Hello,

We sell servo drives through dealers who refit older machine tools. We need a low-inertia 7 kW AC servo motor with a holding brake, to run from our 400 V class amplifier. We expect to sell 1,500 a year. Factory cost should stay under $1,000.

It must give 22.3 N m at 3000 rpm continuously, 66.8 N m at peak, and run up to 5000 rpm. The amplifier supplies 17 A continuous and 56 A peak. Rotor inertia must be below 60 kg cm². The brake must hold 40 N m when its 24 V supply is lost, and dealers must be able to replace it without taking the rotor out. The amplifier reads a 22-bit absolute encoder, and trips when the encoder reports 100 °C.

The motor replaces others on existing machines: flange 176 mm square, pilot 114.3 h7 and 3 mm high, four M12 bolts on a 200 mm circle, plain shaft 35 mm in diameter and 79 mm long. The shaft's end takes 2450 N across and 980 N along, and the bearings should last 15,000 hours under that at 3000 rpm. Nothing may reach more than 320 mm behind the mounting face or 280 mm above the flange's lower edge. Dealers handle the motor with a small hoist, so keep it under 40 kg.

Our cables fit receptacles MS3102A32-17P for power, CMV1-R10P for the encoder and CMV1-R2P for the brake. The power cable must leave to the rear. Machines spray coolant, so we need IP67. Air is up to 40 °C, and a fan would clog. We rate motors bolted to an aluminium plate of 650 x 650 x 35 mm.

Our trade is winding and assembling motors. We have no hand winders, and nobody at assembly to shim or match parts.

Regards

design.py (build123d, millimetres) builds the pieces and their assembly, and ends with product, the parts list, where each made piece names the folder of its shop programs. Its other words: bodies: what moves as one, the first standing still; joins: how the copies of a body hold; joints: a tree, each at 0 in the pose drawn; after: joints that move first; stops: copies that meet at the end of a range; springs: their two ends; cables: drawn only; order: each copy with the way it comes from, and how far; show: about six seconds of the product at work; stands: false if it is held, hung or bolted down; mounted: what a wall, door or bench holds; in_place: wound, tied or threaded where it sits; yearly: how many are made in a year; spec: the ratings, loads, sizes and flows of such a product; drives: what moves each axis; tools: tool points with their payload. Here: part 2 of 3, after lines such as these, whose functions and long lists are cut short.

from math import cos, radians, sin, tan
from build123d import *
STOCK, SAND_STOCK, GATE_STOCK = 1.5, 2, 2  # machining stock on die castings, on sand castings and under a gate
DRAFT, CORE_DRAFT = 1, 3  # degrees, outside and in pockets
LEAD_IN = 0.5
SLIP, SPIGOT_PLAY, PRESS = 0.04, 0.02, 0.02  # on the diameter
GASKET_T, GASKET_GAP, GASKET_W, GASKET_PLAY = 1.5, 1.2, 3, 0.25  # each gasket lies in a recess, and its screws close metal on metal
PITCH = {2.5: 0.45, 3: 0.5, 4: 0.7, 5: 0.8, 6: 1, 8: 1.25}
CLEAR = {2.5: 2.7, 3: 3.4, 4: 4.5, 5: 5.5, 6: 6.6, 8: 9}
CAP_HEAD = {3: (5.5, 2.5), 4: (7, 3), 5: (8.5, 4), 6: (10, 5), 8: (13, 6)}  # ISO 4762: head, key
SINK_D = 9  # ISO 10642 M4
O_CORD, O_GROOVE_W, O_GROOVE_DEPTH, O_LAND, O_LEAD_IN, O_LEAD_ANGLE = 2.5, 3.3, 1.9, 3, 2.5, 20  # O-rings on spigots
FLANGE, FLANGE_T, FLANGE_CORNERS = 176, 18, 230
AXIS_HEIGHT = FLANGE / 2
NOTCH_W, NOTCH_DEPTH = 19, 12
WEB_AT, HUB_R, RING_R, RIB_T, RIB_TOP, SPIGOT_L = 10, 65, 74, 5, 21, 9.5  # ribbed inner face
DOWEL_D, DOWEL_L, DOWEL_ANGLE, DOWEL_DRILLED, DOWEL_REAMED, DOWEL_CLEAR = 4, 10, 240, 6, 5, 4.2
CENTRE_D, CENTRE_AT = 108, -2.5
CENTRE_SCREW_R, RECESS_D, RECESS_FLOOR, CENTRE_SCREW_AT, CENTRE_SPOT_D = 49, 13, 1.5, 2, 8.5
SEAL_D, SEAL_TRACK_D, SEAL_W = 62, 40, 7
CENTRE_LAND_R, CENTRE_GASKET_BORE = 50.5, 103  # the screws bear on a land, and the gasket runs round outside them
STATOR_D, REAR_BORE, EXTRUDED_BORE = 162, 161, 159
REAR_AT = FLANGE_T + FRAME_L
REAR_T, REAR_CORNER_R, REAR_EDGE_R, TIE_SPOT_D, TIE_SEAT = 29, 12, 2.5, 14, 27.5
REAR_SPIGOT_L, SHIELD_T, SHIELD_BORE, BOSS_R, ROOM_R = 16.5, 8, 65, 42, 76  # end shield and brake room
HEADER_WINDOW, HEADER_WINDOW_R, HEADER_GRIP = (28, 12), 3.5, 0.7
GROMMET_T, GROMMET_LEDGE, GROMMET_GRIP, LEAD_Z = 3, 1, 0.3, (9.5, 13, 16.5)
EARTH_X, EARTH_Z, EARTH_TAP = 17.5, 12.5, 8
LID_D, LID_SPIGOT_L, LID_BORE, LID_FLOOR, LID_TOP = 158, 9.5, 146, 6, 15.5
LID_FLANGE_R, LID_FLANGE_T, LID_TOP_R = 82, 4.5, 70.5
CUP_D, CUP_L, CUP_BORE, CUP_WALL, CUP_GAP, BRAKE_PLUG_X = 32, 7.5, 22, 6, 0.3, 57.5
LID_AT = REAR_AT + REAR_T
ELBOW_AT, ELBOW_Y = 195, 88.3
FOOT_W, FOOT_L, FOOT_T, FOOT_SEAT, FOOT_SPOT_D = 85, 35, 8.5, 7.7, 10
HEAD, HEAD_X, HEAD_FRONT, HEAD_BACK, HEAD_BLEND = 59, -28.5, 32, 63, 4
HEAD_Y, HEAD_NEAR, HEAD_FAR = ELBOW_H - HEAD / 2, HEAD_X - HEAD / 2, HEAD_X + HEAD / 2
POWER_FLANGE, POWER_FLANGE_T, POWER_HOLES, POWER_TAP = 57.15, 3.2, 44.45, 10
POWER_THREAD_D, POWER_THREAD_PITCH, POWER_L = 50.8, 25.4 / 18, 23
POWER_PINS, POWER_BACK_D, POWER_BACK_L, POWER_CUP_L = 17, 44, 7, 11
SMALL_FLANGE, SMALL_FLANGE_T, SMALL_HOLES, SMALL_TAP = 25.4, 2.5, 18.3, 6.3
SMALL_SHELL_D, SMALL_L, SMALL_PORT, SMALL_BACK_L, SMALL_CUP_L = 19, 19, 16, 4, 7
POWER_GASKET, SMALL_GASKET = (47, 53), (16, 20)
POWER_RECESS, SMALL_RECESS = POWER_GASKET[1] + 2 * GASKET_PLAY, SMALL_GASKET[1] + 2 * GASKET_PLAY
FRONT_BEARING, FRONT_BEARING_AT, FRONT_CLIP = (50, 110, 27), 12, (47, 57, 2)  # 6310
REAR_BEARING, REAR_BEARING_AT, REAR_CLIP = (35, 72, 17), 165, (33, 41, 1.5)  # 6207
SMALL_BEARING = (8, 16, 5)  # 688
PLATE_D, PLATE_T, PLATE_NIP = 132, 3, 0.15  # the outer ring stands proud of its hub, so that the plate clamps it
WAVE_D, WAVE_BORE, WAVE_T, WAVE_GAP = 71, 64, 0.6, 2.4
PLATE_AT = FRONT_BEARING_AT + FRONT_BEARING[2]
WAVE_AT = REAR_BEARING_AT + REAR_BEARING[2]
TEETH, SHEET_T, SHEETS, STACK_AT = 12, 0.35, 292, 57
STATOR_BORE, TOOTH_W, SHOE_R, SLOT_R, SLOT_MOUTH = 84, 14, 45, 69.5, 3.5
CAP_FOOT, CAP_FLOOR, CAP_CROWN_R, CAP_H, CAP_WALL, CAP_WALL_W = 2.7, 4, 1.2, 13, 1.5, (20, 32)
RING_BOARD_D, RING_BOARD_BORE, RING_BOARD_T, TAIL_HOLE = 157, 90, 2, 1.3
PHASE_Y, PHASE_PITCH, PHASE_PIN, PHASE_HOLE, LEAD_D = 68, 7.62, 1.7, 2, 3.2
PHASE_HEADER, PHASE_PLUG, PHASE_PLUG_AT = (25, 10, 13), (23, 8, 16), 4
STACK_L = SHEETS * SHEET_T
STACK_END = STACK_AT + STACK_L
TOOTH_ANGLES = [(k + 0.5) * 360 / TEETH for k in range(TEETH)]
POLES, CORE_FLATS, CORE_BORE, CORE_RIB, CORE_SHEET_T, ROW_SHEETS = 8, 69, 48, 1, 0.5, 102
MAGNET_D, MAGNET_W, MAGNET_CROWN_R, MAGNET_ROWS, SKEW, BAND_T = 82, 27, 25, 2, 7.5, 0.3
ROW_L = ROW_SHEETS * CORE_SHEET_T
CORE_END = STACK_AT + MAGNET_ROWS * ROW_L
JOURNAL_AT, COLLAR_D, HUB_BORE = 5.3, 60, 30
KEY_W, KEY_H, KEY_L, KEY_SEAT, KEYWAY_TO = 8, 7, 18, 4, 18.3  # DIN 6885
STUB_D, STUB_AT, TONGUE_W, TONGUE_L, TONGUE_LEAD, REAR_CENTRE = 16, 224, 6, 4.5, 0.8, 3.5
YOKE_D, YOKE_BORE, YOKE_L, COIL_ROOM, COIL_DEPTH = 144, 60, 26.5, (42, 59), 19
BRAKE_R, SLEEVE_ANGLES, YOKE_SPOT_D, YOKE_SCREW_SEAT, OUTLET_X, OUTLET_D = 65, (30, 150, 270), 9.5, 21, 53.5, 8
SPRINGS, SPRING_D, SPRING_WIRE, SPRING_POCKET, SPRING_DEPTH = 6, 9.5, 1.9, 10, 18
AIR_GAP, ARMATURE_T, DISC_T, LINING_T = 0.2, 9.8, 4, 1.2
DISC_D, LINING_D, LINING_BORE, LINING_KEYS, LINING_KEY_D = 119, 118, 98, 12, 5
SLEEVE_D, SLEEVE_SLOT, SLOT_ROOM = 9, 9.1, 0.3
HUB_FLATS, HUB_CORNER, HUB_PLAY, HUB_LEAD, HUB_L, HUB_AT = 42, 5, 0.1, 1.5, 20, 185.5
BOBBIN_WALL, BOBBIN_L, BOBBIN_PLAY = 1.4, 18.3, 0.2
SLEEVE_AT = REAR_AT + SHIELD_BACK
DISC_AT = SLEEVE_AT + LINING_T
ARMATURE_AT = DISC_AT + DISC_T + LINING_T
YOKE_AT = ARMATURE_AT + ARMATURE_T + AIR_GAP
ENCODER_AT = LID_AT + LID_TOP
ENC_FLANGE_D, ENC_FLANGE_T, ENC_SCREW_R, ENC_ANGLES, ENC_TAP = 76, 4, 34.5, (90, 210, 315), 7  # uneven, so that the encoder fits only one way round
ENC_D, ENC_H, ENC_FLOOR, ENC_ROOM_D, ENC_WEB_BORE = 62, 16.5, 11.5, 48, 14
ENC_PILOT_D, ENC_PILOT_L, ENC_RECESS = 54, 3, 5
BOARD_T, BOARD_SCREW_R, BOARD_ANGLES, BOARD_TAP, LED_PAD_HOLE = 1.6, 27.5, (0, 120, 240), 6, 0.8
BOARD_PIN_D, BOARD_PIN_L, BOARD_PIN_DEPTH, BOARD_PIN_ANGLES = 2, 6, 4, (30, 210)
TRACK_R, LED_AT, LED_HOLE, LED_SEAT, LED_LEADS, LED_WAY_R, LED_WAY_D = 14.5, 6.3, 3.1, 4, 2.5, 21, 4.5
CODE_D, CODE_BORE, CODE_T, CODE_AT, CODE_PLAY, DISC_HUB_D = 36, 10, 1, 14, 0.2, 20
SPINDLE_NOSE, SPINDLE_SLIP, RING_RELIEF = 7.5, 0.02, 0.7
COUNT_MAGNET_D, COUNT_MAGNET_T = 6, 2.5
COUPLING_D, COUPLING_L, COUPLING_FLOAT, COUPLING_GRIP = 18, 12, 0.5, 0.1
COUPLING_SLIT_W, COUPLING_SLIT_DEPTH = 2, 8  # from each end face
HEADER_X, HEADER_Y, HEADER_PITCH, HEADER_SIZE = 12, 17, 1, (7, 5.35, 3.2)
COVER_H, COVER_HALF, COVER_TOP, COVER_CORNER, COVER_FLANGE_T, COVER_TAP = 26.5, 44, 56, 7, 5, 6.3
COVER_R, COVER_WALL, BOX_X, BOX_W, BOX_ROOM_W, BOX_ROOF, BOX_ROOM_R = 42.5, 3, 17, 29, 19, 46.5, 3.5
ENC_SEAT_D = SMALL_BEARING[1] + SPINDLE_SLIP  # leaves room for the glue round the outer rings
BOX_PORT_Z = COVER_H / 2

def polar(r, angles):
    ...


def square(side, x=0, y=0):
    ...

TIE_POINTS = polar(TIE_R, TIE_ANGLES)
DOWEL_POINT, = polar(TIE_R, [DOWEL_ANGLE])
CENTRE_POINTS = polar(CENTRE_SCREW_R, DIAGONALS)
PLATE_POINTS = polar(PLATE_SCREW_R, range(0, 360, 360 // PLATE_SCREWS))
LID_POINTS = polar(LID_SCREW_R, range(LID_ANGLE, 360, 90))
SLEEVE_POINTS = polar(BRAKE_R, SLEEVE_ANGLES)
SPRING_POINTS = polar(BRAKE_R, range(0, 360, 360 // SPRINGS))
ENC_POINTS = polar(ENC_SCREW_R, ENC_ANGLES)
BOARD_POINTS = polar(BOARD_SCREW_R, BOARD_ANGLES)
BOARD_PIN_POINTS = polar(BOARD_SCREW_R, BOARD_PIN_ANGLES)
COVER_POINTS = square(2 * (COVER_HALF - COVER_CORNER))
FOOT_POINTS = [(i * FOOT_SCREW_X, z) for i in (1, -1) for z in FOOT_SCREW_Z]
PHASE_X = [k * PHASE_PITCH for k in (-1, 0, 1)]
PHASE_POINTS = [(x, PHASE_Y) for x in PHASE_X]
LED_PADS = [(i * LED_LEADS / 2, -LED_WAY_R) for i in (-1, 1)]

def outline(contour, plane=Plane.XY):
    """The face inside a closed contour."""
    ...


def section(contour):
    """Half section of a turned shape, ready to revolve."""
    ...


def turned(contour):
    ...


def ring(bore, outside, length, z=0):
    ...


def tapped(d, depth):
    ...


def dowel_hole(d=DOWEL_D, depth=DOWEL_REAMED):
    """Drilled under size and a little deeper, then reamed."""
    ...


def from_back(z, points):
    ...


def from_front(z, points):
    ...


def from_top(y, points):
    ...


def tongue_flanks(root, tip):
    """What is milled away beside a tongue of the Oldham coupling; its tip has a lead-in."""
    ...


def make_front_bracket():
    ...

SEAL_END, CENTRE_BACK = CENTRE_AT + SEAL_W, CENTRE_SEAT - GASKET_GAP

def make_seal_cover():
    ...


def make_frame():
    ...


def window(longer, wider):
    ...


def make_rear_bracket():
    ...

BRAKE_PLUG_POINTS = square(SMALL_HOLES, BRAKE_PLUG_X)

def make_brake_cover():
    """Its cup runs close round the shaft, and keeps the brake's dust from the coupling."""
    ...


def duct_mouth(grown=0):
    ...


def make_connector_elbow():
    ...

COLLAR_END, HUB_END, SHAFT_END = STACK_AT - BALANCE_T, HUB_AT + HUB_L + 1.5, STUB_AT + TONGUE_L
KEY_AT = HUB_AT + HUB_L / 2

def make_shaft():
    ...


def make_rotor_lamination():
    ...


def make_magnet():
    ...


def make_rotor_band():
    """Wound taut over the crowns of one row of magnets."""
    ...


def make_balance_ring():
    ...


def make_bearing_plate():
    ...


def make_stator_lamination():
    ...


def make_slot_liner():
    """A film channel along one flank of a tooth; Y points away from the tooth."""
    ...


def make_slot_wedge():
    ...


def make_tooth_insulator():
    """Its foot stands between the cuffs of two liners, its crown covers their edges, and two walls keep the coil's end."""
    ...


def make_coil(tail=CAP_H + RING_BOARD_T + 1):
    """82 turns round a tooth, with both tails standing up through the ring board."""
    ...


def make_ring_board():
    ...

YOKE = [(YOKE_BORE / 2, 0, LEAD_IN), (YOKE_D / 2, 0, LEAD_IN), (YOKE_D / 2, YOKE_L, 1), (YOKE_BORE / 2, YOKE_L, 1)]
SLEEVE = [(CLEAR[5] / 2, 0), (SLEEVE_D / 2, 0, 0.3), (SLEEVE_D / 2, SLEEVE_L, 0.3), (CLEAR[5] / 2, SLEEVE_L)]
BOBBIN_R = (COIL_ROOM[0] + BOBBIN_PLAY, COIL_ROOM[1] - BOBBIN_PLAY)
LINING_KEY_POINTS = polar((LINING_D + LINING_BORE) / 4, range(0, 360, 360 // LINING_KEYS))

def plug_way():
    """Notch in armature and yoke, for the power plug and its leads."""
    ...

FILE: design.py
def make_brake_yoke():
    with BuildPart() as yoke:
        revolve(section(YOKE), Axis.Z)
        add(ring(2 * COIL_ROOM[0], 2 * COIL_ROOM[1], COIL_DEPTH), mode=Mode.SUBTRACT)
        extrude(plug_way(), YOKE_L, mode=Mode.SUBTRACT)
        with Locations(SPRING_POINTS):
            Hole(SPRING_POCKET / 2, SPRING_DEPTH)
        with Locations((OUTLET_X, 0)):
            Hole(OUTLET_D / 2)
        with Locations(from_back(YOKE_L, SLEEVE_POINTS)):
            CounterBoreHole(CLEAR[5] / 2, YOKE_SPOT_D / 2, YOKE_L - YOKE_SCREW_SEAT)
    return yoke.part


def make_brake_bobbin():
    inner, outer = BOBBIN_R
    with BuildPart() as bobbin:
        barrel, rim = inner + BOBBIN_WALL, BOBBIN_WALL - 0.25  # flanges and bore are drafted
        revolve(section([(inner + 0.2, 0), (outer, 0), (outer, rim), (barrel, BOBBIN_WALL), (barrel, BOBBIN_L - BOBBIN_WALL),
                         (outer, BOBBIN_L - rim), (outer, BOBBIN_L), (inner, BOBBIN_L)]), Axis.Z)
        # Notch for the coil's leads
        with BuildSketch(Plane.XY.offset(BOBBIN_L)):
            with Locations((OUTLET_X + OUTLET_D / 2, 0)):
                SlotOverall(2 * OUTLET_D, OUTLET_D)
        extrude(amount=-BOBBIN_WALL, mode=Mode.SUBTRACT)
    return bobbin.part


def make_brake_coil():
    return ring(2 * (BOBBIN_R[0] + BOBBIN_WALL), 2 * (BOBBIN_R[1] - 1), BOBBIN_L - 2 * BOBBIN_WALL)


def make_brake_spring():
    return ring(SPRING_D - 2 * SPRING_WIRE, SPRING_D, SPRING_DEPTH + AIR_GAP)


def make_brake_sleeve():
    return turned(SLEEVE)


def armature_outline(slot):
    """The flanks of three slots guide it on the sleeves, and take the torque."""
    with BuildSketch() as plate:
        Circle(YOKE_D / 2)
        Circle(YOKE_BORE / 2, mode=Mode.SUBTRACT)
        add(plug_way(), mode=Mode.SUBTRACT)
        with PolarLocations(BRAKE_R - SLOT_ROOM + slot / 2, len(SLEEVE_ANGLES), SLEEVE_ANGLES[0]):
            SlotOverall(2 * slot, slot, mode=Mode.SUBTRACT)
    return plate.sketch


def make_armature():
    with BuildPart() as armature:
        extrude(armature_outline(SLEEVE_SLOT), ARMATURE_T)
    return armature.part


def disc_outline(flats):
    with BuildSketch() as plate:
        Circle(DISC_D / 2)
        RectangleRounded(flats, flats, HUB_CORNER - 1, mode=Mode.SUBTRACT)
        with Locations(LINING_KEY_POINTS):
            Circle(LINING_KEY_D / 2, mode=Mode.SUBTRACT)
    return plate.sketch


def make_brake_disc():
    with BuildPart() as disc:
        extrude(disc_outline(HUB_FLATS), DISC_T)
    return disc.part


def make_brake_lining(thickness=LINING_T):
    """Both friction rings, moulded onto the disc in one piece through its holes."""
    with BuildPart() as lining:
        add([ring(LINING_BORE, LINING_D, thickness, z) for z in (-thickness, DISC_T)])
        with Locations(LINING_KEY_POINTS):
            Cylinder(LINING_KEY_D / 2, DISC_T, align=(Align.CENTER, Align.CENTER, Align.MIN))
    return lining.part


def make_brake_hub():
    """The chamfer round its rear end leads the disc on."""
    r = HUB_BORE / 2
    with BuildPart() as hub:
        with BuildSketch():
            RectangleRounded(HUB_FLATS - HUB_PLAY, HUB_FLATS - HUB_PLAY, HUB_CORNER, rotation=45)
        extrude(amount=HUB_L)
        chamfer(hub.edges().group_by(Axis.Z)[-1], HUB_LEAD)
        revolve(section([(0, 0), (r + LEAD_IN, 0), (r, LEAD_IN), (r, HUB_L - LEAD_IN), (r + LEAD_IN, HUB_L), (0, HUB_L)]), Axis.Z, mode=Mode.SUBTRACT)
        Box(KEYWAY_TO, KEY_W, HUB_L, align=(Align.MIN, Align.CENTER, Align.MIN), mode=Mode.SUBTRACT)
    return hub.part


# ======================================================================== Encoder
ENC_FRONT_OUT = [((ENC_PILOT_D - SLIP) / 2, -ENC_PILOT_L, LEAD_IN), ((ENC_PILOT_D - SLIP) / 2, 0), (ENC_FLANGE_D / 2, 0, LEAD_IN)]
ENC_BACK_OUT = [(ENC_FLANGE_D / 2, ENC_FLANGE_T, LEAD_IN), (ENC_D / 2, ENC_FLANGE_T), (ENC_D / 2, ENC_H, LEAD_IN)]
ENC_BACK_IN = [(ENC_ROOM_D / 2, ENC_H, LEAD_IN), (ENC_ROOM_D / 2, ENC_FLOOR), (ENC_SEAT_D / 2, ENC_FLOOR, 0.3),
               (ENC_SEAT_D / 2, ENC_FLOOR - SMALL_BEARING[2]), (ENC_WEB_BORE / 2, ENC_FLOOR - SMALL_BEARING[2])]
ENC_FRONT_IN = [(ENC_WEB_BORE / 2, SMALL_BEARING[2]), (ENC_SEAT_D / 2, SMALL_BEARING[2]), (ENC_SEAT_D / 2, 0, 0.3),
                (ENC_ROOM_D / 2, 0), (ENC_ROOM_D / 2, -ENC_PILOT_L, LEAD_IN)]
# The front bearing is pressed on the spindle; the rear one and the disc's hub slide, so that they can be preloaded
SPINDLE_D, SPINDLE_SLIDE_D, SPINDLE_TOP = SMALL_BEARING[0] + PRESS / 4, SMALL_BEARING[0] - SPINDLE_SLIP, CODE_AT + CODE_T + 0.5
SPINDLE = [(STUB_D / 2, -SPINDLE_NOSE, LEAD_IN), (STUB_D / 2, -RING_RELIEF), (CODE_BORE / 2, -RING_RELIEF), (CODE_BORE / 2, 0), (SPINDLE_D / 2, 0),
           (SPINDLE_D / 2, SMALL_BEARING[2]), (SPINDLE_SLIDE_D / 2, SMALL_BEARING[2] + LEAD_IN), (SPINDLE_SLIDE_D / 2, SPINDLE_TOP, 0.3)]
DISC_HUB = [(SMALL_BEARING[0] / 2, ENC_FLOOR), (CODE_BORE / 2, ENC_FLOOR), (CODE_BORE / 2, ENC_FLOOR + RING_RELIEF), (DISC_HUB_D / 2, ENC_FLOOR + RING_RELIEF),
            (DISC_HUB_D / 2, CODE_AT), ((CODE_BORE - CODE_PLAY) / 2, CODE_AT), ((CODE_BORE - CODE_PLAY) / 2, SPINDLE_TOP, 0.3), (SMALL_BEARING[0] / 2, SPINDLE_TOP)]
MAGNET_POCKET, BOARD_PIN_HOLE = COUNT_MAGNET_D + 0.1, BOARD_PIN_D + 0.05
BOX_POINTS = square(SMALL_HOLES, BOX_X, BOX_PORT_Z)


def make_encoder_body():
    with BuildPart() as body:
        revolve(section(ENC_FRONT_OUT + ENC_BACK_OUT + ENC_BACK_IN + ENC_FRONT_IN), Axis.Z)
        with Locations(ENC_POINTS):
            Hole(CLEAR[3] / 2)
        with Locations(from_back(ENC_H, BOARD_POINTS)):
            add(tapped(2.5, BOARD_TAP), mode=Mode.SUBTRACT)
        with Locations(from_back(ENC_H, BOARD_PIN_POINTS)):
            add(dowel_hole(BOARD_PIN_D, BOARD_PIN_DEPTH), mode=Mode.SUBTRACT)
        with Locations(from_front(0, [(0, -TRACK_R)])):
            CounterBoreHole(LED_HOLE / 2, LED_SEAT / 2, LED_AT + 1)
        with Locations((0, -LED_WAY_R)):
            Hole(LED_WAY_D / 2)
    return body.part


def make_encoder_spindle():
    with BuildPart() as spindle:
        revolve(section([(0, -SPINDLE_NOSE), *SPINDLE, (0, SPINDLE_TOP)]), Axis.Z)
        with Locations((0, 0, SPINDLE_TOP)):
            Hole(MAGNET_POCKET / 2, COUNT_MAGNET_T)
        add(tongue_flanks(TONGUE_L - SPINDLE_NOSE, -SPINDLE_NOSE), rotation=(0, 0, 90), mode=Mode.SUBTRACT)
    return spindle.part


def make_coupling():
    """The Oldham coupling's disc: two crossed slots with flared mouths, a little narrower than their tongues.
    A slit in each slot's floor lets its jaws spring, so that it has no play, hot or cold."""
    half = (TONGUE_W - COUPLING_GRIP) / 2
    with BuildPart() as coupling:
        revolve(section([(0, 0), (COUPLING_D / 2, 0), (COUPLING_D / 2, COUPLING_L), (0, COUPLING_L)]), Axis.Z)
        for plane, face, way in ((Plane.YZ, 0, 1), (Plane.XZ, COUPLING_L, -1)):
            side = [(half + TONGUE_LEAD, face), (half, face + way * TONGUE_LEAD), (half, face + way * TONGUE_L)]
            extrude(outline([*side, *((-y, z) for y, z in reversed(side))], plane), COUPLING_D, both=True, mode=Mode.SUBTRACT)
            with BuildSketch(plane):
                with Locations((0, face)):
                    SlotOverall(2 * COUPLING_SLIT_DEPTH, COUPLING_SLIT_W, rotation=90)
            extrude(amount=COUPLING_D, both=True, mode=Mode.SUBTRACT)
    return coupling.part


def make_disc_hub():
    return turned(DISC_HUB)


def make_code_disc():
    return ring(CODE_BORE, CODE_D, CODE_T)


def make_encoder_board():
    with BuildPart() as board:
        with BuildSketch():
            Circle(ENC_D / 2)
            with Locations(BOARD_POINTS):
                Circle(CLEAR[2.5] / 2, mode=Mode.SUBTRACT)
            with Locations(BOARD_PIN_POINTS):
                Circle(BOARD_PIN_HOLE / 2, mode=Mode.SUBTRACT)
            with Locations(LED_PADS):
                Circle(LED_PAD_HOLE / 2, mode=Mode.SUBTRACT)
        extrude(amount=BOARD_T)
    return board.part


def cover_room(grown=0):
    """The mouth of the encoder cover: a drum, and a box under the receptacle."""
    with BuildSketch() as room:
        Circle(COVER_R - COVER_WALL + grown)
        with Locations((BOX_X, BOX_ROOF + grown)):
            RectangleRounded(BOX_ROOM_W + 2 * grown, BOX_ROOF, BOX_ROOM_R + grown, align=(Align.CENTER, Align.MAX))
    return room.sketch


def cover_casting():
    with BuildPart() as casting:
        with BuildSketch(Plane.XY.offset(-STOCK)):
            RectangleRounded(2 * COVER_HALF, 2 * COVER_HALF, COVER_CORNER)
            with Locations((BOX_X, COVER_TOP)):
                RectangleRounded(BOX_W + 6, COVER_TOP, 3, align=(Align.CENTER, Align.MAX))
        extrude(amount=COVER_FLANGE_T + STOCK, taper=DRAFT)
        revolve(section([(0, 0), (COVER_R, 0), (COVER_R - 0.8, COVER_H, -4), (0, COVER_H)]), Axis.Z)
        with BuildSketch(Plane.XY.offset(-STOCK)):
            with Locations((BOX_X, COVER_TOP + STOCK)):
                RectangleRounded(BOX_W, COVER_TOP, 1.5, align=(Align.CENTER, Align.MAX))
        extrude(amount=COVER_H + STOCK, taper=DRAFT)
        with BuildPart(mode=Mode.SUBTRACT) as room:
            with BuildSketch(Plane.XY.offset(-STOCK)):
                add(cover_room())
            extrude(amount=COVER_H + STOCK - COVER_WALL, taper=2 * DRAFT)
            fillet(room.edges().group_by(Axis.Z)[-1], 1.5)
    return casting.part


def make_encoder_cover():
    with BuildPart() as cover:
        add(cover_casting())
        split(bisect_by=Plane.XY, keep=Keep.TOP)
        split(bisect_by=Plane.ZX.offset(COVER_TOP), keep=Keep.BOTTOM)
        extrude(cover_room(GASKET_W + GASKET_PLAY), GASKET_GAP, mode=Mode.SUBTRACT)
        with Locations(COVER_POINTS):
            Hole(CLEAR[4] / 2)
        with Locations(from_top(COVER_TOP, [(BOX_X, BOX_PORT_Z)])):
            CounterBoreHole(SMALL_PORT / 2, SMALL_RECESS / 2, GASKET_GAP, depth=COVER_TOP - BOX_ROOF + 3)
        with Locations(from_top(COVER_TOP, BOX_POINTS)):
            add(tapped(3, SMALL_TAP), mode=Mode.SUBTRACT)
    return cover.part


# ======================================================================== Gaskets and grommet
def band(mouth):
    with BuildPart() as gasket:
        with BuildSketch():
            add(mouth(GASKET_W))
            add(mouth(), mode=Mode.SUBTRACT)
        extrude(amount=GASKET_T)
    return gasket.part


def make_cover_gasket():
    return band(cover_room)


def make_elbow_gasket():
    return band(duct_mouth)


def make_seal_gasket():
    return ring(CENTRE_GASKET_BORE, CENTRE_D, GASKET_T)


def make_header_gasket():
    """Lies on the end shield and grips the power header, so that no brake dust reaches the winding."""
    with BuildPart() as gasket:
        with BuildSketch():
            RectangleRounded(*(size + 2 * GASKET_W for size in HEADER_WINDOW), HEADER_WINDOW_R + GASKET_W)
            RectangleRounded(*(size - HEADER_GRIP for size in PHASE_HEADER[:2]), 1, mode=Mode.SUBTRACT)
        extrude(amount=GASKET_T)
    return gasket.part


def make_power_gasket():
    return ring(*POWER_GASKET, GASKET_T)


def make_signal_gasket():
    return ring(*SMALL_GASKET, GASKET_T)


def make_lead_grommet():
    """Keeps the phase leads off the window's edges, and their pull off the plug."""
    with BuildPart() as grommet:
        with BuildSketch():
            add(window(GROMMET_GRIP, GROMMET_GRIP))
            with Locations(list(zip(PHASE_X, LEAD_Z))):
                Circle((LEAD_D - 0.2) / 2, mode=Mode.SUBTRACT)
        extrude(amount=GROMMET_T)
    return grommet.part


# ======================================================================== Bought parts
def receptacle(flange, thickness, holes, screw, shell, back, contacts, pin, cup):
    """A box-mount receptacle: the flange stands on z = 0, the shell points up and the solder cups down."""
    (back_d, back_l), (mouth, top) = back, shell[-1]
    with BuildPart() as plug:
        with BuildSketch():
            RectangleRounded(flange, flange, (flange - holes) / 2)
            with Locations(square(holes)):
                Circle(CLEAR[screw] / 2, mode=Mode.SUBTRACT)
        extrude(amount=thickness)
        revolve(section([(0, -back_l), (back_d / 2, -back_l), (back_d / 2, 0), *shell, (mouth, thickness + 1), (0, thickness + 1)]), Axis.Z)
        with Locations(from_back(0, contacts)):
            add(turned([(0, -cup), (pin * 0.6, -cup), (pin * 0.6, 0), (pin / 2, 0), (pin / 2, top - 3, pin / 4), (0, top - 3)]))
        with Locations((0, mouth, top - 1)):  # polarising key
            Box(pin / 2 + 1, pin / 2 + 1, top - thickness - 1, align=(Align.CENTER, Align.CENTER, Align.MAX))
    return plug.part


def make_power_receptacle():
    crest, root, p = POWER_THREAD_D / 2, POWER_THREAD_D / 2 - 0.75, POWER_THREAD_PITCH
    thread = [point for k in range(11, 0, -1) for point in ((root, POWER_L - k * p), (crest, POWER_L - (k - 0.4) * p), (crest, POWER_L - (k - 0.6) * p))]
    shell = [(root, 0), *thread, (root, POWER_L), (crest - 3, POWER_L)]
    return receptacle(POWER_FLANGE, POWER_FLANGE_T, POWER_HOLES, 4, shell, (POWER_BACK_D, POWER_BACK_L), square(POWER_PINS), 5.7, POWER_CUP_L)


# CMV1-R10P, seen on its pins with the key up: 1 to 10 run from right to left, row by row from the top
ENCODER_CONTACTS = [(2.6 * ((n - 1) / 2 - k), y) for y, n in ((2.8, 3), (0, 4), (-2.8, 3)) for k in range(n)]
BRAKE_CONTACTS = [(0, 2.5), (0, -2.5)]


def small_receptacle(contacts, pin):
    r = SMALL_SHELL_D / 2
    shell = [(r, 0), (r, SMALL_L - 9), (r - 1, SMALL_L - 9), (r - 1, SMALL_L - 6), (r, SMALL_L - 6), (r, SMALL_L, 1), (r - 2.5, SMALL_L)]
    return receptacle(SMALL_FLANGE, SMALL_FLANGE_T, SMALL_HOLES, 3, shell, (SMALL_PORT - 2, SMALL_BACK_L), contacts, pin, SMALL_CUP_L)


def make_encoder_receptacle():
    return small_receptacle(ENCODER_CONTACTS, 1)


def make_brake_receptacle():
    return small_receptacle(BRAKE_CONTACTS, 1.6)


PLUG_SIZE = (5.8, 5, 1.9)


def make_encoder_plug():
    with BuildPart() as plug:
        with Locations((0, -1, HEADER_SIZE[2] / 2)):
            Box(*PLUG_SIZE, align=(Align.CENTER, Align.MIN, Align.CENTER))
    return plug.part


def make_encoder_header():
    """Side-entry header, with its mouth toward +Y."""
    with BuildPart() as header:
        Box(*HEADER_SIZE, align=(Align.CENTER, Align.CENTER, Align.MIN))
        add(make_encoder_plug(), mode=Mode.SUBTRACT)
    return header.part


def make_power_plug():
    """One corner is cut off as its key."""
    x, y = PHASE_PLUG[0] / 2, PHASE_PLUG[1] / 2
    with BuildPart() as plug:
        extrude(outline([(-x, -y, -0.5), (x, -y, -0.5), (x, y, 2), (-x, y, -0.5)], Plane.XY.offset(PHASE_PLUG_AT)), PHASE_PLUG[2], dir=(0, 0, 1))
    return plug.part


def make_power_header():
    with BuildPart() as header:
        with BuildSketch():
            RectangleRounded(*PHASE_HEADER[:2], 1)
        extrude(amount=PHASE_HEADER[2])
        chamfer(header.edges().group_by(Axis.Z)[-1], LEAD_IN)
        add(make_power_plug(), mode=Mode.SUBTRACT)
        with Locations([(x, 0) for x in PHASE_X]):
            Cylinder(PHASE_PIN / 2, RING_BOARD_T + 1, align=(Align.CENTER, Align.CENTER, Align.MAX))
    return header.part


LUG_T, LUG_REACH, LUG_H = 0.8, 7.5, 9


def make_earth_lug():
    """Ring terminal with its barrel bent up."""
    with BuildPart() as lug:
        with BuildSketch():
            Circle(4)
            Rectangle(4.5, LUG_REACH, align=(Align.CENTER, Align.MIN))
            Circle(4.3 / 2, mode=Mode.SUBTRACT)
        extrude(amount=LUG_T)
        with Locations((0, LUG_REACH)):
            Cylinder(2.5, LUG_H, align=(Align.CENTER, Align.CENTER, Align.MIN))
    return lug.part


SEAL_SPRING_R, SEAL_SPRING_Z = 23, 1.6


def make_oil_seal():
    """Lip seal, with its open side toward the machine."""
    lip, case = SEAL_TRACK_D / 2, SEAL_D / 2
    return turned([(case, 0, 0.3), (case, SEAL_W, 0.8), (lip + 0.8, SEAL_W), (lip + 0.8, 3.2), (lip - 0.2, 1.9), (lip + 0.8, 0.6), (SEAL_SPRING_R - 0.2, 0.6),
                   (SEAL_SPRING_R - 0.7, SEAL_SPRING_Z), (SEAL_SPRING_R - 0.2, 2.8), (SEAL_SPRING_R + 0.5, 5, -0.8), (case - 3.5, 5, -1), (case - 2.5, 0)])


def garter(r, cord):
    with BuildPart() as torus:
        Torus(r, cord / 2)
    return torus.part


def make_seal_spring():
    return garter(SEAL_SPRING_R, 1.3)


def o_ring(bore):
    """Stretched by 2 to 3 per cent into its groove, inside a bore of this size."""
    return garter((bore - O_GROOVE_DEPTH) / 2, O_CORD)


def inner_ring(size, edge):
    bore, outside, width = size
    land = bore / 2 + 0.16 * (outside - bore)
    with BuildPart() as race:
        revolve(section([(bore / 2, 0, edge), (land, 0), (land, width), (bore / 2, width, edge)]), Axis.Z)
        with Locations((0, 0, width / 2)):
            Torus((bore + outside) / 4, 0.14 * (outside - bore) + 0.05, mode=Mode.SUBTRACT)
    return race.part


def outer_ring(size, edge):
    """With both seals, and the row of balls as one ring."""
    bore, outside, width = size
    land, rim, seal = bore / 2 + 0.16 * (outside - bore) + 0.05, outside / 2 - 0.16 * (outside - bore), 0.08 * width
    with BuildPart() as race:
        revolve(section([(land, 0.3), (rim, 0.3), (rim, 0), (outside / 2, 0, edge), (outside / 2, width, edge), (rim, width), (rim, width - 0.3), (land, width - 0.3),
                         (land, width - 0.3 - seal), (rim, width - 0.3 - seal), (rim, 0.3 + seal), (land, 0.3 + seal)]), Axis.Z)
        with Locations((0, 0, width / 2)):
            Torus((bore + outside) / 4, 0.14 * (outside - bore))
    return race.part


def circlip(size):
    groove, outside, thickness = size
    with BuildPart() as clip:
        with BuildSketch():
            with Locations((0, -0.7)):
                Circle(outside / 2 - 0.7)
            with Locations([(x, groove / 2 + 2) for x in (-3.5, 3.5)]):
                Circle(2.8)
                Circle(1, mode=Mode.SUBTRACT)
            Circle(groove / 2, mode=Mode.SUBTRACT)
            Rectangle(2, outside, align=(Align.CENTER, Align.MIN), mode=Mode.SUBTRACT)
        extrude(amount=thickness)
    return clip.part


def make_wave_washer(waves=4, squeeze=0.2):
    rise = (WAVE_GAP + squeeze - WAVE_T) / 2
    rims = [Edge.make_spline([Vector(x, y, rise * (1 + cos(radians(waves * a))) - squeeze / 2) for a in range(0, 360, 15) for x, y in polar(d / 2, [a])], periodic=True)
            for d in (WAVE_BORE, WAVE_D)]
    with BuildPart() as washer:
        add(Solid.extrude(Face.make_surface_from_curves(*rims), (0, 0, WAVE_T)))
    return washer.part


def make_key():
    with BuildPart() as key:
        with BuildSketch(Plane.YZ):
            SlotOverall(KEY_L, KEY_W, rotation=90)
        extrude(amount=KEY_H)
    return key.part


def make_led():
    with BuildPart() as led:
        revolve(section([(0, 0), (1.9, 0), (1.9, 1), (1.5, 1), (1.5, 5.16, -1.45), (0, 5.16)]), Axis.Z)
        with Locations([(x, 0) for x, _ in LED_PADS]):
            Box(0.5, 0.5, 4, align=(Align.CENTER, Align.CENTER, Align.MAX))
    return led.part


def pin(d, length, edge):
    return turned([(0, 0), (d / 2, 0, edge), (d / 2, length, edge), (0, length)])


def cap_screw(d, length, washers=()):
    """ISO 4762; captive washers, as (outside, thickness) from the work upward, lie under the head."""
    head, key = CAP_HEAD[d]
    stack, z = [], 0
    for outside, thickness in washers:
        stack += [(outside / 2, z), (outside / 2, z + thickness, 0.3), (d / 2 + 1, z + thickness)]
        z += thickness
    stack = [p for p in stack if p[0] > d / 2 + 1]
    with BuildPart() as screw:
        revolve(section([(0, z - length), (d / 2, z - length, min(0.12 * d, 0.6)), (d / 2, 0), *stack, (head / 2, z), (head / 2, z + d, 0.08 * d), (0, z + d)]), Axis.Z)
        with BuildSketch(Plane.XY.offset(z + d)):
            RegularPolygon(key / 2, 6, major_radius=False)
        extrude(amount=-0.55 * d, mode=Mode.SUBTRACT)
    return screw.part


def countersunk_screw(d, length):
    with BuildPart() as screw:
        revolve(section([(0, -length), (d / 2, -length, 0.4), (d / 2, (d - SINK_D) / 2), (SINK_D / 2, 0), (0, 0)]), Axis.Z)
        with BuildSketch():
            RegularPolygon(1.25, 6, major_radius=False)
        extrude(amount=-1.8, mode=Mode.SUBTRACT)
    return screw.part


def pan_screw(d, length):
    with BuildPart() as screw:
        revolve(section([(0, -length), (d / 2, -length, 0.3), (d / 2, 0), (d, 0), (d, 0.84 * d, -1.1), (0, 0.84 * d)]), Axis.Z)
        with BuildSketch(Plane.XY.offset(0.84 * d)):
            Rectangle(d, 0.5)
            Rectangle(0.5, d)
        extrude(amount=-1.2, mode=Mode.SUBTRACT)
    return screw.part

FRONT_WASHERS, REAR_WASHER = ((14, 1.6), (12.7, 2)), ((12.7, 2),)
CENTRE_WASHER, EARTH_WASHER, ELBOW_WASHER, POWER_WASHER = ((8, 1),), ((8, 0.8),), ((9.2, 1.2),), ((7.6, 0.9),)
FRONT_SCREW_L, REAR_SCREW_L, CENTRE_SCREW_L, EARTH_SCREW_L, ELBOW_SCREW_L, POWER_SCREW_L = 25, 45, 10, 8, 20, 12

# ======================================================================== Assembly
MOTOR = Location(Plane(origin=(0, 0, AXIS_HEIGHT), x_dir=(0, 1, 0), z_dir=(1, 0, 0)))
TURNED_OVER, UPRIGHT = Rotation(180, 0, 0), Rotation(-90, 0, 0)
GASKET_IN, GASKET_OUT = (GASKET_GAP - GASKET_T) / 2, (GASKET_GAP + GASKET_T) / 2
POWER_AT, POWER_Y = ELBOW_AT + HEAD_BACK, ELBOW_Y + HEAD_Y
RING_BOARD_AT, BOARD_AT = STACK_END + CAP_H, ENCODER_AT + ENC_H
BOBBIN_AT = YOKE_AT + COIL_DEPTH - BOBBIN_L
SIGNAL_AT = ENCODER_AT + BOX_PORT_Z
PHASE_AT = RING_BOARD_AT + RING_BOARD_T
O_RING_IN = O_LAND + O_GROOVE_W / 2


def at(z, x=0, y=0, turn=0):
    """A place on the motor: z behind the mounting face, turned about the shaft."""
    return MOTOR * Location((x, y, z), (0, 0, turn))


def copies(piece, places):
    return [Compound.cast(piece.wrapped.Moved(place.wrapped)) for place in places]


def screws(piece, places, z=0):
    return copies(piece, [at(z) * place for place in places])


if __name__ == "__main__":
    stack = [at(STACK_AT + k * SHEET_T) for k in range(SHEETS)]
    rows = [at(STACK_AT + k * ROW_L, turn=k * SKEW) for k in range(MAGNET_ROWS)]
    teeth = [at(STACK_AT + STACK_L / 2, turn=angle) for angle in TOOTH_ANGLES]
    both_ways = [Rotation(0, 0, 0), TURNED_OVER]
    small_bearings = [at(ENCODER_AT), at(ENCODER_AT + ENC_FLOOR - SMALL_BEARING[2])]
    assembly = Compound(children=[
        at(0) * make_front_bracket(),  # Front bracket-1
        at(0) * make_seal_cover(),  # Seal cover-1
        at(FLANGE_T) * make_frame(),  # Frame-1
        at(REAR_AT) * make_rear_bracket(),  # Rear bracket-1
        at(LID_AT) * make_brake_cover(),  # Brake cover-1
        at(ELBOW_AT, y=ELBOW_Y) * make_connector_elbow(),  # Connector elbow-1
        at(0) * make_shaft(),  # Shaft-1
        *copies(make_rotor_lamination(), [row * Location((0, 0, k * CORE_SHEET_T)) for row in rows for k in range(ROW_SHEETS)]),  # Rotor lamination
        *copies(make_balance_ring(), [at(COLLAR_END), at(CORE_END)]),  # Balance ring
        *copies(make_magnet(), [row * Rotation(0, 0, k * 360 / POLES) for row in rows for k in range(POLES)]),  # Magnet
        *copies(make_rotor_band(), rows),  # Rotor band
        *copies(make_stator_lamination(), stack),  # Stator lamination
        *copies(make_slot_liner(), [tooth * way * Location((0, TOOTH_W / 2, 0)) for way in both_ways for tooth in teeth]),  # Slot liner
        *copies(make_tooth_insulator(), [tooth * way * Location((0, 0, STACK_L / 2)) for way in both_ways for tooth in teeth]),  # Tooth insulator
        *copies(make_coil(), teeth),  # Coil
        *copies(make_slot_wedge(), [tooth * Rotation(0, 0, 180 / TEETH) for tooth in teeth]),  # Slot wedge
        at(RING_BOARD_AT) * make_ring_board(),  # Ring board-1
        at(PHASE_AT, y=PHASE_Y) * make_power_header(),  # Power header-1
        at(PHASE_AT, y=PHASE_Y) * make_power_plug(),  # Power plug-1
        at(CENTRE_AT) * make_oil_seal(),  # Oil seal-1
        at(CENTRE_AT + SEAL_SPRING_Z) * make_seal_spring(),  # Seal spring-1
        at(FRONT_BEARING_AT) * inner_ring(FRONT_BEARING, 2),  # Front bearing inner-1
        at(FRONT_BEARING_AT) * outer_ring(FRONT_BEARING, 2),  # Front bearing outer-1
        at(FRONT_BEARING_AT - FRONT_CLIP[2]) * circlip(FRONT_CLIP),  # Front circlip-1
        at(PLATE_AT) * make_bearing_plate(),  # Bearing plate-1
        at(REAR_BEARING_AT) * inner_ring(REAR_BEARING, 1),  # Rear bearing inner-1
        at(REAR_BEARING_AT) * outer_ring(REAR_BEARING, 1),  # Rear bearing outer-1
        at(WAVE_AT) * circlip(REAR_CLIP),  # Rear circlip-1
        at(WAVE_AT) * make_wave_washer(),  # Wave washer-1
        at(FLANGE_T + SPIGOT_L - O_RING_IN) * o_ring(STATOR_D),  # Front O-ring-1
        at(REAR_AT - REAR_SPIGOT_L + O_RING_IN) * o_ring(REAR_BORE),  # Rear O-ring-1
        at(LID_AT - LID_SPIGOT_L + O_RING_IN) * o_ring(LID_D),  # Cover O-ring-1
        *copies(pin(DOWEL_D, DOWEL_L, 0.4), [at(z - DOWEL_L / 2, *DOWEL_POINT) for z in (FLANGE_T, REAR_AT)]),  # Dowel
        at(KEY_AT, HUB_BORE / 2 - KEY_SEAT) * make_key(),  # Key-1
        at(HUB_AT) * make_brake_hub(),  # Brake hub-1
        at(DISC_AT, turn=45) * make_brake_disc(),  # Brake disc-1
        at(DISC_AT, turn=45) * make_brake_lining(),  # Brake lining-1
        at(ARMATURE_AT) * make_armature(),  # Armature-1
        *copies(make_brake_sleeve(), [at(SLEEVE_AT, *point) for point in SLEEVE_POINTS]),  # Brake sleeve
        *copies(make_brake_spring(), [at(YOKE_AT - AIR_GAP, *point) for point in SPRING_POINTS]),  # Brake spring
        at(YOKE_AT) * make_brake_yoke(),  # Brake yoke-1
        at(BOBBIN_AT) * make_brake_bobbin(),  # Brake bobbin-1
        at(BOBBIN_AT + BOBBIN_WALL) * make_brake_coil(),  # Brake coil-1
        at(STUB_AT + COUPLING_FLOAT) * make_coupling(),  # Coupling-1
        at(ENCODER_AT) * make_encoder_body(),  # Encoder body-1
        at(ENCODER_AT) * make_encoder_spindle(),  # Encoder spindle-1
        *copies(inner_ring(SMALL_BEARING, 0.2), small_bearings),  # Encoder bearing inner
        *copies(outer_ring(SMALL_BEARING, 0.2), small_bearings),  # Encoder bearing outer
        at(ENCODER_AT) * make_disc_hub(),  # Disc hub-1
        at(ENCODER_AT + CODE_AT) * make_code_disc(),  # Code disc-1
        at(ENCODER_AT + SPINDLE_TOP - COUNT_MAGNET_T) * pin(COUNT_MAGNET_D, COUNT_MAGNET_T, 0.2),  # Turn count magnet-1
        at(ENCODER_AT + LED_AT, y=-TRACK_R) * make_led(),  # Encoder LED-1
        *copies(pin(BOARD_PIN_D, BOARD_PIN_L, 0.2), [at(BOARD_AT - BOARD_PIN_DEPTH, *point) for point in BOARD_PIN_POINTS]),  # Board dowel
        at(BOARD_AT) * make_encoder_board(),  # Encoder board-1
        at(BOARD_AT + BOARD_T, HEADER_X, HEADER_Y) * make_encoder_header(),  # Encoder header-1
        at(BOARD_AT + BOARD_T, HEADER_X, HEADER_Y) * make_encoder_plug(),  # Encoder plug-1
        at(ENCODER_AT) * make_encoder_cover(),  # Encoder cover-1
        at(CENTRE_BACK + GASKET_IN) * make_seal_gasket(),  # Seal gasket-1
        at(REAR_AT - REAR_SPIGOT_L - GASKET_T, y=PHASE_Y) * make_header_gasket(),  # Header gasket-1
        at(ENCODER_AT + GASKET_IN) * make_cover_gasket(),  # Cover gasket-1
        at(ELBOW_AT, y=ELBOW_Y + GASKET_OUT) * Rotation(90, 0, 0) * make_elbow_gasket(),  # Elbow gasket-1
        at(REAR_AT, y=ELBOW_Y) * Rotation(90, 0, 0) * make_lead_grommet(),  # Lead grommet-1
        at(POWER_AT - GASKET_OUT, HEAD_X, POWER_Y) * make_power_gasket(),  # Power gasket-1
        *copies(make_signal_gasket(), [at(SIGNAL_AT, BOX_X, COVER_TOP - GASKET_OUT) * UPRIGHT, at(ENCODER_AT - GASKET_OUT, BRAKE_PLUG_X)]),  # Signal gasket
        at(POWER_AT, HEAD_X, POWER_Y) * make_power_receptacle(),  # Power receptacle-1
        at(SIGNAL_AT, BOX_X, COVER_TOP) * UPRIGHT * make_encoder_receptacle(),  # Encoder receptacle-1
        at(ENCODER_AT, BRAKE_PLUG_X) * make_brake_receptacle(),  # Brake receptacle-1
        at(REAR_AT + EARTH_Z, EARTH_X, ELBOW_Y) * UPRIGHT * Rotation(0, 0, 180) * make_earth_lug(),  # Earth lug-1
        *screws(cap_screw(8, FRONT_SCREW_L, FRONT_WASHERS), from_front(NOTCH_DEPTH, TIE_POINTS)),  # Front screw
        *screws(cap_screw(8, REAR_SCREW_L, REAR_WASHER), from_back(TIE_SEAT, TIE_POINTS), REAR_AT),  # Rear screw
        *screws(cap_screw(4, CENTRE_SCREW_L, CENTRE_WASHER), from_front(CENTRE_SCREW_AT, CENTRE_POINTS)),  # Centre screw
        *screws(countersunk_screw(4, 12), from_back(PLATE_T, PLATE_POINTS), PLATE_AT),  # Plate screw
        *screws(cap_screw(5, 45), from_back(YOKE_SCREW_SEAT, SLEEVE_POINTS), YOKE_AT),  # Brake screw
        *screws(countersunk_screw(4, 12), from_back(LID_FLANGE_T, LID_POINTS), LID_AT),  # Brake cover screw
        *screws(cap_screw(3, 10), from_back(ENC_FLANGE_T, ENC_POINTS), ENCODER_AT),  # Encoder screw
        *screws(pan_screw(2.5, 6), from_back(BOARD_T, BOARD_POINTS), BOARD_AT),  # Board screw
        *screws(cap_screw(4, 10), from_back(COVER_FLANGE_T, COVER_POINTS), ENCODER_AT),  # Cover screw
        *screws(cap_screw(5, ELBOW_SCREW_L, ELBOW_WASHER), from_top(ELBOW_Y + FOOT_SEAT, FOOT_POINTS), ELBOW_AT),  # Elbow screw
        *screws(cap_screw(4, POWER_SCREW_L, POWER_WASHER), from_back(POWER_FLANGE_T, square(POWER_HOLES, HEAD_X, POWER_Y)), POWER_AT),  # Power screw
        *screws(cap_screw(3, 8), from_top(COVER_TOP + SMALL_FLANGE_T, BOX_POINTS) + from_back(SMALL_FLANGE_T, BRAKE_PLUG_POINTS), ENCODER_AT),  # Signal screw
        *screws(cap_screw(4, EARTH_SCREW_L, EARTH_WASHER), from_top(ELBOW_Y + LUG_T, [(EARTH_X, EARTH_Z)]), REAR_AT),  # Earth screw
    ])


# ======================================================================== Product
FORWARD, BACKWARD, UP, DOWN = [-1, 0, 0], [1, 0, 0], [0, 0, 1], [0, 0, -1]


def spot(x, y, z):
    """A point of the motor, in the product's frame."""
    return [z, x, y + AXIS_HEIGHT]


def named(piece, last, first=1):
    return [f"{piece}-{k}" for k in range(first, last + 1)]


def bends(d, corners):
    """A wire's stops along straight runs, bent at each corner to a little over three diameters."""
    points = [Vector(*corner) for corner in corners]
    ways = [(b - a).normalized() for a, b in zip(points, points[1:])]
    stops = [(points[0], ways[0])]
    for point, before, after in zip(points[1:], ways, ways[1:]):
        leg = 3.3 * d * tan(radians(before.get_angle(after) / 2))
        stops += [(point - before * leg, before), (point + after * leg, after)]
    return stops + [(points[-1], ways[-1])]


def spiral(centre_x, first, last):
    """A wire's stops round a line parallel to the shaft, between two (radius, angle, z)."""
    def place(share):
        r, angle, z = (a + share * (b - a) for a, b in zip(first, last))
        return Vector(centre_x + r * cos(radians(angle)), r * sin(radians(angle)), z)

    steps = round((last[1] - first[1]) / 30)
    return [(place(k / steps), (place(k / steps + 0.001) - place(k / steps - 0.001)).normalized()) for k in range(steps + 1)]


def lead(d, colour, stops):
    return {"d": d, "finish": f"{colour} plastic",
            "through": [["stator", [round(v, 2) for v in spot(*point)], [round(v, 3) for v in (way.Z, way.X, way.Y)]] for point, way in stops]}


def power_lead(colour, start, z, loop, cup, rise=0):
    """Up the elbow's column at z, in a loop that lets the elbow be set aside; then through its head to a solder cup."""
    column, end = [(x, ELBOW_Y + y, z) for x, y in loop], POWER_AT - POWER_CUP_L
    x, y, _ = column[-1]
    return lead(LEAD_D, colour, bends(LEAD_D, [*start, *column, (x, y + rise, end - 16), (*cup, end - 9), (*cup, end)]))


def phase_lead(colour, phase, loop, cup):
    """From the plug up through the grommet."""
    point, z = PHASE_POINTS[phase], REAR_AT + LEAD_Z[phase]
    return power_lead(colour, [(*point, PHASE_AT + PHASE_PLUG_AT + PHASE_PLUG[2]), (*point, z)], z, [(PHASE_X[phase], loop[0]), *loop[1:]], cup)


def brake_lead(radius, end_angle):
    """Up from the coil, and coiled in the port, so that the receptacle can be drawn out to be soldered."""
    d, bend, low = 1.2, 3.8, YOKE_AT + YOKE_L + 0.9
    slack = spiral(BRAKE_PLUG_X, (radius, 205, low), (4, end_angle, ENCODER_AT - SMALL_CUP_L + 1.3))
    foot = slack[0][0] - slack[0][1] * bend
    return lead(d, "yellow", bends(d, [(foot.X, foot.Y, BOBBIN_AT + BOBBIN_L - BOBBIN_WALL), (foot.X, foot.Y, foot.Z - bend)]) + slack)


def encoder_wire(k, colour, contact, layer):
    """From the plug once round the encoder's body, so that it can be plugged in with the cover off; it crosses to its contact in a layer of its own."""
    d, (x, y), plug_x, r = 0.8, ENCODER_CONTACTS[contact - 1], HEADER_X + (k - 2) * HEADER_PITCH, ENC_D / 2 + 2 + k * HEADER_PITCH
    plug_y, plug_z = HEADER_Y + PLUG_SIZE[1] - 1, BOARD_AT + BOARD_T + HEADER_SIZE[2] / 2
    return lead(d, colour, bends(d, [(plug_x, plug_y, plug_z), (plug_x, plug_y + 2, plug_z)]) + spiral(0, (r, 100, plug_z), (r, 415 - 2.5 * k, SIGNAL_AT - layer))
                + bends(d, [(BOX_X + x, BOX_ROOF - 3, SIGNAL_AT - y), (BOX_X + x, COVER_TOP - SMALL_CUP_L, SIGNAL_AT - y)]))


# MS3102A32-17P, seen on its pins with the key up: A to D run clockwise from the upper right
PIN_A, PIN_D, PIN_C, PIN_B = square(POWER_PINS, HEAD_X, POWER_Y)
LUG_AT, LUG_TOP = REAR_AT + EARTH_Z + LUG_REACH, ELBOW_Y + LUG_H
ENCODER_WIRES = [("red", 8, -3), ("black", 5, -1.5), ("blue", 1, 4), ("white", 2, 1), ("orange", 4, 0)]

# Rails. The amplifier stands in a cabinet of its own, with the breaker, the overload trip and safe torque off:
#   400 V class three-phase, 17 A rated, 56 A peak: power receptacle A, B, C -> red, white and black leads of 3.5 mm2 -> plug on the ring board -> coils in star.
#   Earth: power receptacle D -> green lead -> lug and screw on the rear bracket, on whose bare faces frame, elbow and brake cover seat.
#   24 V, 1.4 A, from a supply of its own, through the amplifier's interlock relay, the emergency stop and a circuit that halves the voltage
#   once the armature is drawn in: brake receptacle -> two yellow leads -> brake coil.
#   5 V, 0.15 A, with ground, the RS-485 pair and the 3.6 V battery line: encoder receptacle 8, 5, 1, 2, 4 -> five wires -> plug on the encoder board.
#   The encoder board feeds its LED with up to 20 mA by two wires, and reports its own temperature, on which the amplifier trips at 100 C.
CABLES = [
    phase_lead("red", 0, [9, (10, 12), (10, 32), (-20, 32), (-20, 62)], PIN_A),
    phase_lead("white", 1, [7, (12.5, 13), (12.5, 31), (-10, 31), (-10, 54)], PIN_B),
    phase_lead("black", 2, [5, (14.5, 11.5), (14.5, 27), (-14, 27), (-14, 49)], PIN_C),
    power_lead("green", [(EARTH_X, LUG_TOP, LUG_AT)], LUG_AT, [(EARTH_X, 20), (-18, 20), (-18, 46)], PIN_D, rise=8),
    brake_lead(4, 630), brake_lead(5.9, 450),
    *[encoder_wire(k, *wire) for k, wire in enumerate(ENCODER_WIRES)],
    *[lead(0.8, colour, bends(0.8, [(x, -TRACK_R, ENCODER_AT + LED_AT - 4), (x, -TRACK_R, ENCODER_AT - 4), (x, y, ENCODER_AT - 4), (x, y, BOARD_AT)]))
      for colour, (x, y) in zip(("black", "red"), LED_PADS)],
]


def made(folder, material, finish):
    return {"folder": folder, "material": material, "finish": finish}


def bought(name, material, finish, grams, **more):
    return {"bought": name, "material": material, "finish": finish, "grams": grams, **more}


def sems(name, d, length, washers, grams):
    reach = length - sum(thickness for _, thickness in washers)
    return bought(name, "steel", "zinc steel", grams, threads=[{"male": True, "d": d, "pitch": PITCH[d], "from": [0, 0, 0], "to": [0, 0, -reach]}])


def put(names, way, travel):
    return {"put": [names] if isinstance(names, str) else names, "from": way, "travel": travel}


def bonded(names):
    return [[a, b, "glue"] for a, b in zip(names, names[1:])]


BLACK = "#1e2126 paint"
STATOR_SHEETS, ROTOR_SHEETS = named("Stator lamination", SHEETS), named("Rotor lamination", MAGNET_ROWS * ROW_SHEETS)
LINERS, INSULATORS, COILS = named("Slot liner", 2 * TEETH), named("Tooth insulator", 2 * TEETH), named("Coil", TEETH)
MAGNETS, BANDS, WEDGES = named("Magnet", POLES * MAGNET_ROWS), named("Rotor band", MAGNET_ROWS), named("Slot wedge", TEETH)
FRONT_RINGS, REAR_RINGS = ["Front bearing inner-1", "Front bearing outer-1"], ["Rear bearing inner-1", "Rear bearing outer-1"]
SEAL_NAME, HEADER_NAME = "oil seal SC 40x62x7, FKM, with garter spring", "Molex Pico-Clasp 5-way keyed plug and header, 50 V 1 A, 105 C"
PHASE_NAME = "3-way keyed, latching plug and shrouded header, pitch 7.62, 630 V 41 A, 125 C"
FRONT_BEARING_NAME, REAR_BEARING_NAME = "ball bearing 6310-2RZ C3, 50x110x27", "ball bearing 6207-2RZ C3, 35x72x17"

product = {
    "name": "AC servo motor, 7 kW, with holding brake",
    "yearly": 1500,
    "pieces": {
        "Front bracket": made("front_bracket", "aluminium A356", "aluminium"),  # its edges and back are painted black
        "Seal cover": made("seal_cover", "aluminium A356", "aluminium"),
        "Frame": made("frame", "aluminium 6063-T6", BLACK),
        "Rear bracket": made("rear_bracket", "cast iron", BLACK),
        "Brake cover": made("brake_cover", "cast iron", BLACK),
        "Connector elbow": made("connector_elbow", "aluminium A356", BLACK),
        "Shaft": made("shaft", "steel C45", "steel"),
        "Rotor lamination": made("rotor_lamination", "electrical steel M400-50A", "steel"),
        "Balance ring": made("balance_ring", "stainless steel 303", "stainless steel"),
        "Stator lamination": made("stator_lamination", "electrical steel M270-35A", "steel"),
        "Slot liner": made("slot_liner", "PEN", "white plastic"),
        "Slot wedge": made("slot_wedge", "PPSU", "#c8a050 plastic"),
        "Tooth insulator": made("tooth_insulator", "PPS-GF40", "black plastic"),
        "Ring board": made("ring_board", "FR4", "green"),
        "Bearing plate": made("bearing_plate", "steel C45", "zinc steel"),
        "Brake hub": made("brake_hub", "steel C45", "blackened steel"),
        "Brake disc": made("brake_disc", "steel C45", "steel"),
        "Brake lining": made("brake_lining", "bakelite", "brown plastic"),  # a filled phenolic friction compound, 0.28 to 0.45 on iron and steel
        "Armature": made("armature", "mild steel S235", "steel"),
        "Brake sleeve": made("brake_sleeve", "stainless steel 303", "stainless steel"),
        "Brake spring": made("brake_spring", "spring steel", "steel"),
        "Brake yoke": made("brake_yoke", "mild steel S235", "zinc steel"),
        "Brake bobbin": made("brake_bobbin", "PPS-GF40", "black plastic"),
        "Coupling": made("coupling", "PPSU", "black plastic"),
        "Encoder body": made("encoder_body", "aluminium 6061-T6", "aluminium"),
        "Encoder spindle": made("encoder_spindle", "stainless steel 303", "stainless steel"),
        "Disc hub": made("disc_hub", "stainless steel 303", "stainless steel"),
        "Encoder board": made("encoder_board", "FR4", "green"),
        "Encoder cover": made("encoder_cover", "aluminium A356", BLACK),
        "Seal gasket": made("seal_gasket", "rubber NBR", "black rubber"),
        "Header gasket": made("header_gasket", "rubber EPDM", "black rubber"),
        "Cover gasket": made("cover_gasket", "rubber NBR", "black rubber"),
        "Elbow gasket": made("elbow_gasket", "rubber NBR", "black rubber"),
        "Power gasket": made("power_gasket", "rubber NBR", "black rubber"),
        "Signal gasket": made("signal_gasket", "rubber NBR", "black rubber"),
        "Lead grommet": made("lead_grommet", "rubber NBR", "black rubber"),
        "Magnet": bought("NdFeB N42UH loaf magnet 51 x 27 x 6.5, crown R25, nickel plated", "neodymium", "nickel", 54),
        "Rotor band": bought("glass-fibre banding tape 0.3, resin impregnated, class F", "glass fibre", "#d9cf9a plastic", 7),
        "Coil": bought("enamelled copper wire 1.0, class F, 82 turns, 4.25 A", "copper", "copper", 155),
        "Brake coil": bought("enamelled copper wire 0.52, class F, 660 turns: brake coil 24 V 34 W", "copper", "copper", 400),
        "Oil seal": bought(SEAL_NAME, "rubber FKM", "#4a2a1c rubber", 24),
        "Seal spring": bought(SEAL_NAME, "stainless steel", "stainless steel", 1),
        "Front bearing inner": bought(FRONT_BEARING_NAME, "steel", "steel", 320),
        "Front bearing outer": bought(FRONT_BEARING_NAME, "steel", "steel", 750),
        "Rear bearing inner": bought(REAR_BEARING_NAME, "steel", "steel", 85),
        "Rear bearing outer": bought(REAR_BEARING_NAME, "steel", "steel", 205),
        "Encoder bearing inner": {"bought": "BEARING 688"},
        "Encoder bearing outer": {"bought": "BEARING 688"},
        "Front circlip": bought("circlip DIN 471 50 x 2", "spring steel", "blackened steel", 10, flexible=True),
        "Rear circlip": bought("circlip DIN 471 35 x 1.5", "spring steel", "blackened steel", 4, flexible=True),
        "Wave washer": bought("wave spring washer 64 x 71 x 0.6, four waves, 4.5 free, 170 N at 2.4", "spring steel", "blackened steel", 3, flexible=True),
        "Front O-ring": bought("O-ring 154 x 2.5, NBR 70", "rubber NBR", "black rubber", 3),
        "Rear O-ring": bought("O-ring 154 x 2.5, NBR 70", "rubber NBR", "black rubber", 3),
        "Cover O-ring": bought("O-ring 150 x 2.5, NBR 70", "rubber NBR", "black rubber", 3),
        "Dowel": {"bought": "ISO2338 4x10"},
        "Board dowel": {"bought": "ISO2338 2x6"},
        "Key": bought("parallel key DIN 6885 A 8 x 7 x 18", "steel", "steel", 7),
        "Code disc": bought("glass code disc 36 x 10 x 1, three nonius tracks and a centring ring", "glass", "clear", 2),
        "Turn count magnet": {"bought": "MAGNET 6x2.5"},  # magnetised across its diameter
        "Encoder LED": {"bought": "LED 3"},  # an infrared point source with a collimating lens, rated for 125 C
        "Encoder header": bought(HEADER_NAME, "PA6", "white plastic", 0.3),
        "Encoder plug": bought(HEADER_NAME, "PA6", "white plastic", 0.2),
        "Power header": bought(PHASE_NAME, "PBT-GF30", "black plastic", 5),
        "Power plug": bought(PHASE_NAME, "PBT-GF30", "black plastic", 6),
        "Power receptacle": bought("receptacle MS3102A32-17P, 4 pins, 900 V 80 A", "aluminium", "#17191c paint", 130),
        "Encoder receptacle": bought("receptacle CMV1-R10P, 10 pins, 200 V 3 A", "zinc", "nickel", 22),
        "Brake receptacle": bought("receptacle CMV1-R2P, 2 pins, 200 V 10 A", "zinc", "nickel", 20),
        "Earth lug": bought("ring terminal M4 for 3.5 mm2, bent 90 degrees", "copper", "tin", 1.5),
        # Screws without a spring or toothed washer go in with thread locker, which the joins leave out
        "Front screw": sems("socket cap sems screw M8 x 25, 10.9, captive spring and plain washers", 8, FRONT_SCREW_L, FRONT_WASHERS, 19),
        "Rear screw": sems("socket cap sems screw M8 x 45, 10.9, captive spring washer", 8, REAR_SCREW_L, REAR_WASHER, 25),
        "Centre screw": sems("socket cap screw M4 x 10, 8.8, captive sealing washer", 4, CENTRE_SCREW_L, CENTRE_WASHER, 2),
        "Plate screw": {"bought": "ISO10642 M4x12"},
        "Brake screw": {"bought": "ISO4762 M5x45"},
        "Brake cover screw": {"bought": "ISO10642 M4x12", "finish": "zinc steel"},
        "Encoder screw": {"bought": "ISO4762 M3x10"},
        "Board screw": {"bought": "ISO7045 M2.5x6"},
        "Cover screw": {"bought": "ISO4762 M4x10", "finish": "zinc steel"},
        "Elbow screw": sems("socket cap sems screw M5 x 20, 8.8, captive spring washer", 5, ELBOW_SCREW_L, ELBOW_WASHER, 5),
        "Power screw": sems("socket cap sems screw M4 x 12, 8.8, captive spring washer", 4, POWER_SCREW_L, POWER_WASHER, 2),
        "Signal screw": {"bought": "ISO4762 M3x8", "finish": "zinc steel"},
        "Earth screw": sems("socket cap screw M4 x 8, 8.8, captive toothed washer", 4, EARTH_SCREW_L, EARTH_WASHER, 2),
    },
    # The lined disc floats along its hub, and the rear bearing in its bore; neither has a joint for it
    "bodies": {
        "stator": ["Frame-1"],
        "rotor": ["Shaft-1", *ROTOR_SHEETS, *named("Balance ring", 2), *MAGNETS, *BANDS, "Front bearing inner-1", "Front circlip-1",
                  "Rear bearing inner-1", "Rear circlip-1", "Key-1", "Brake hub-1", "Brake disc-1", "Brake lining-1", "Coupling-1",
                  "Encoder spindle-1", *named("Encoder bearing inner", 2), "Disc hub-1", "Code disc-1", "Turn count magnet-1"],
        "armature": ["Armature-1"],
    },
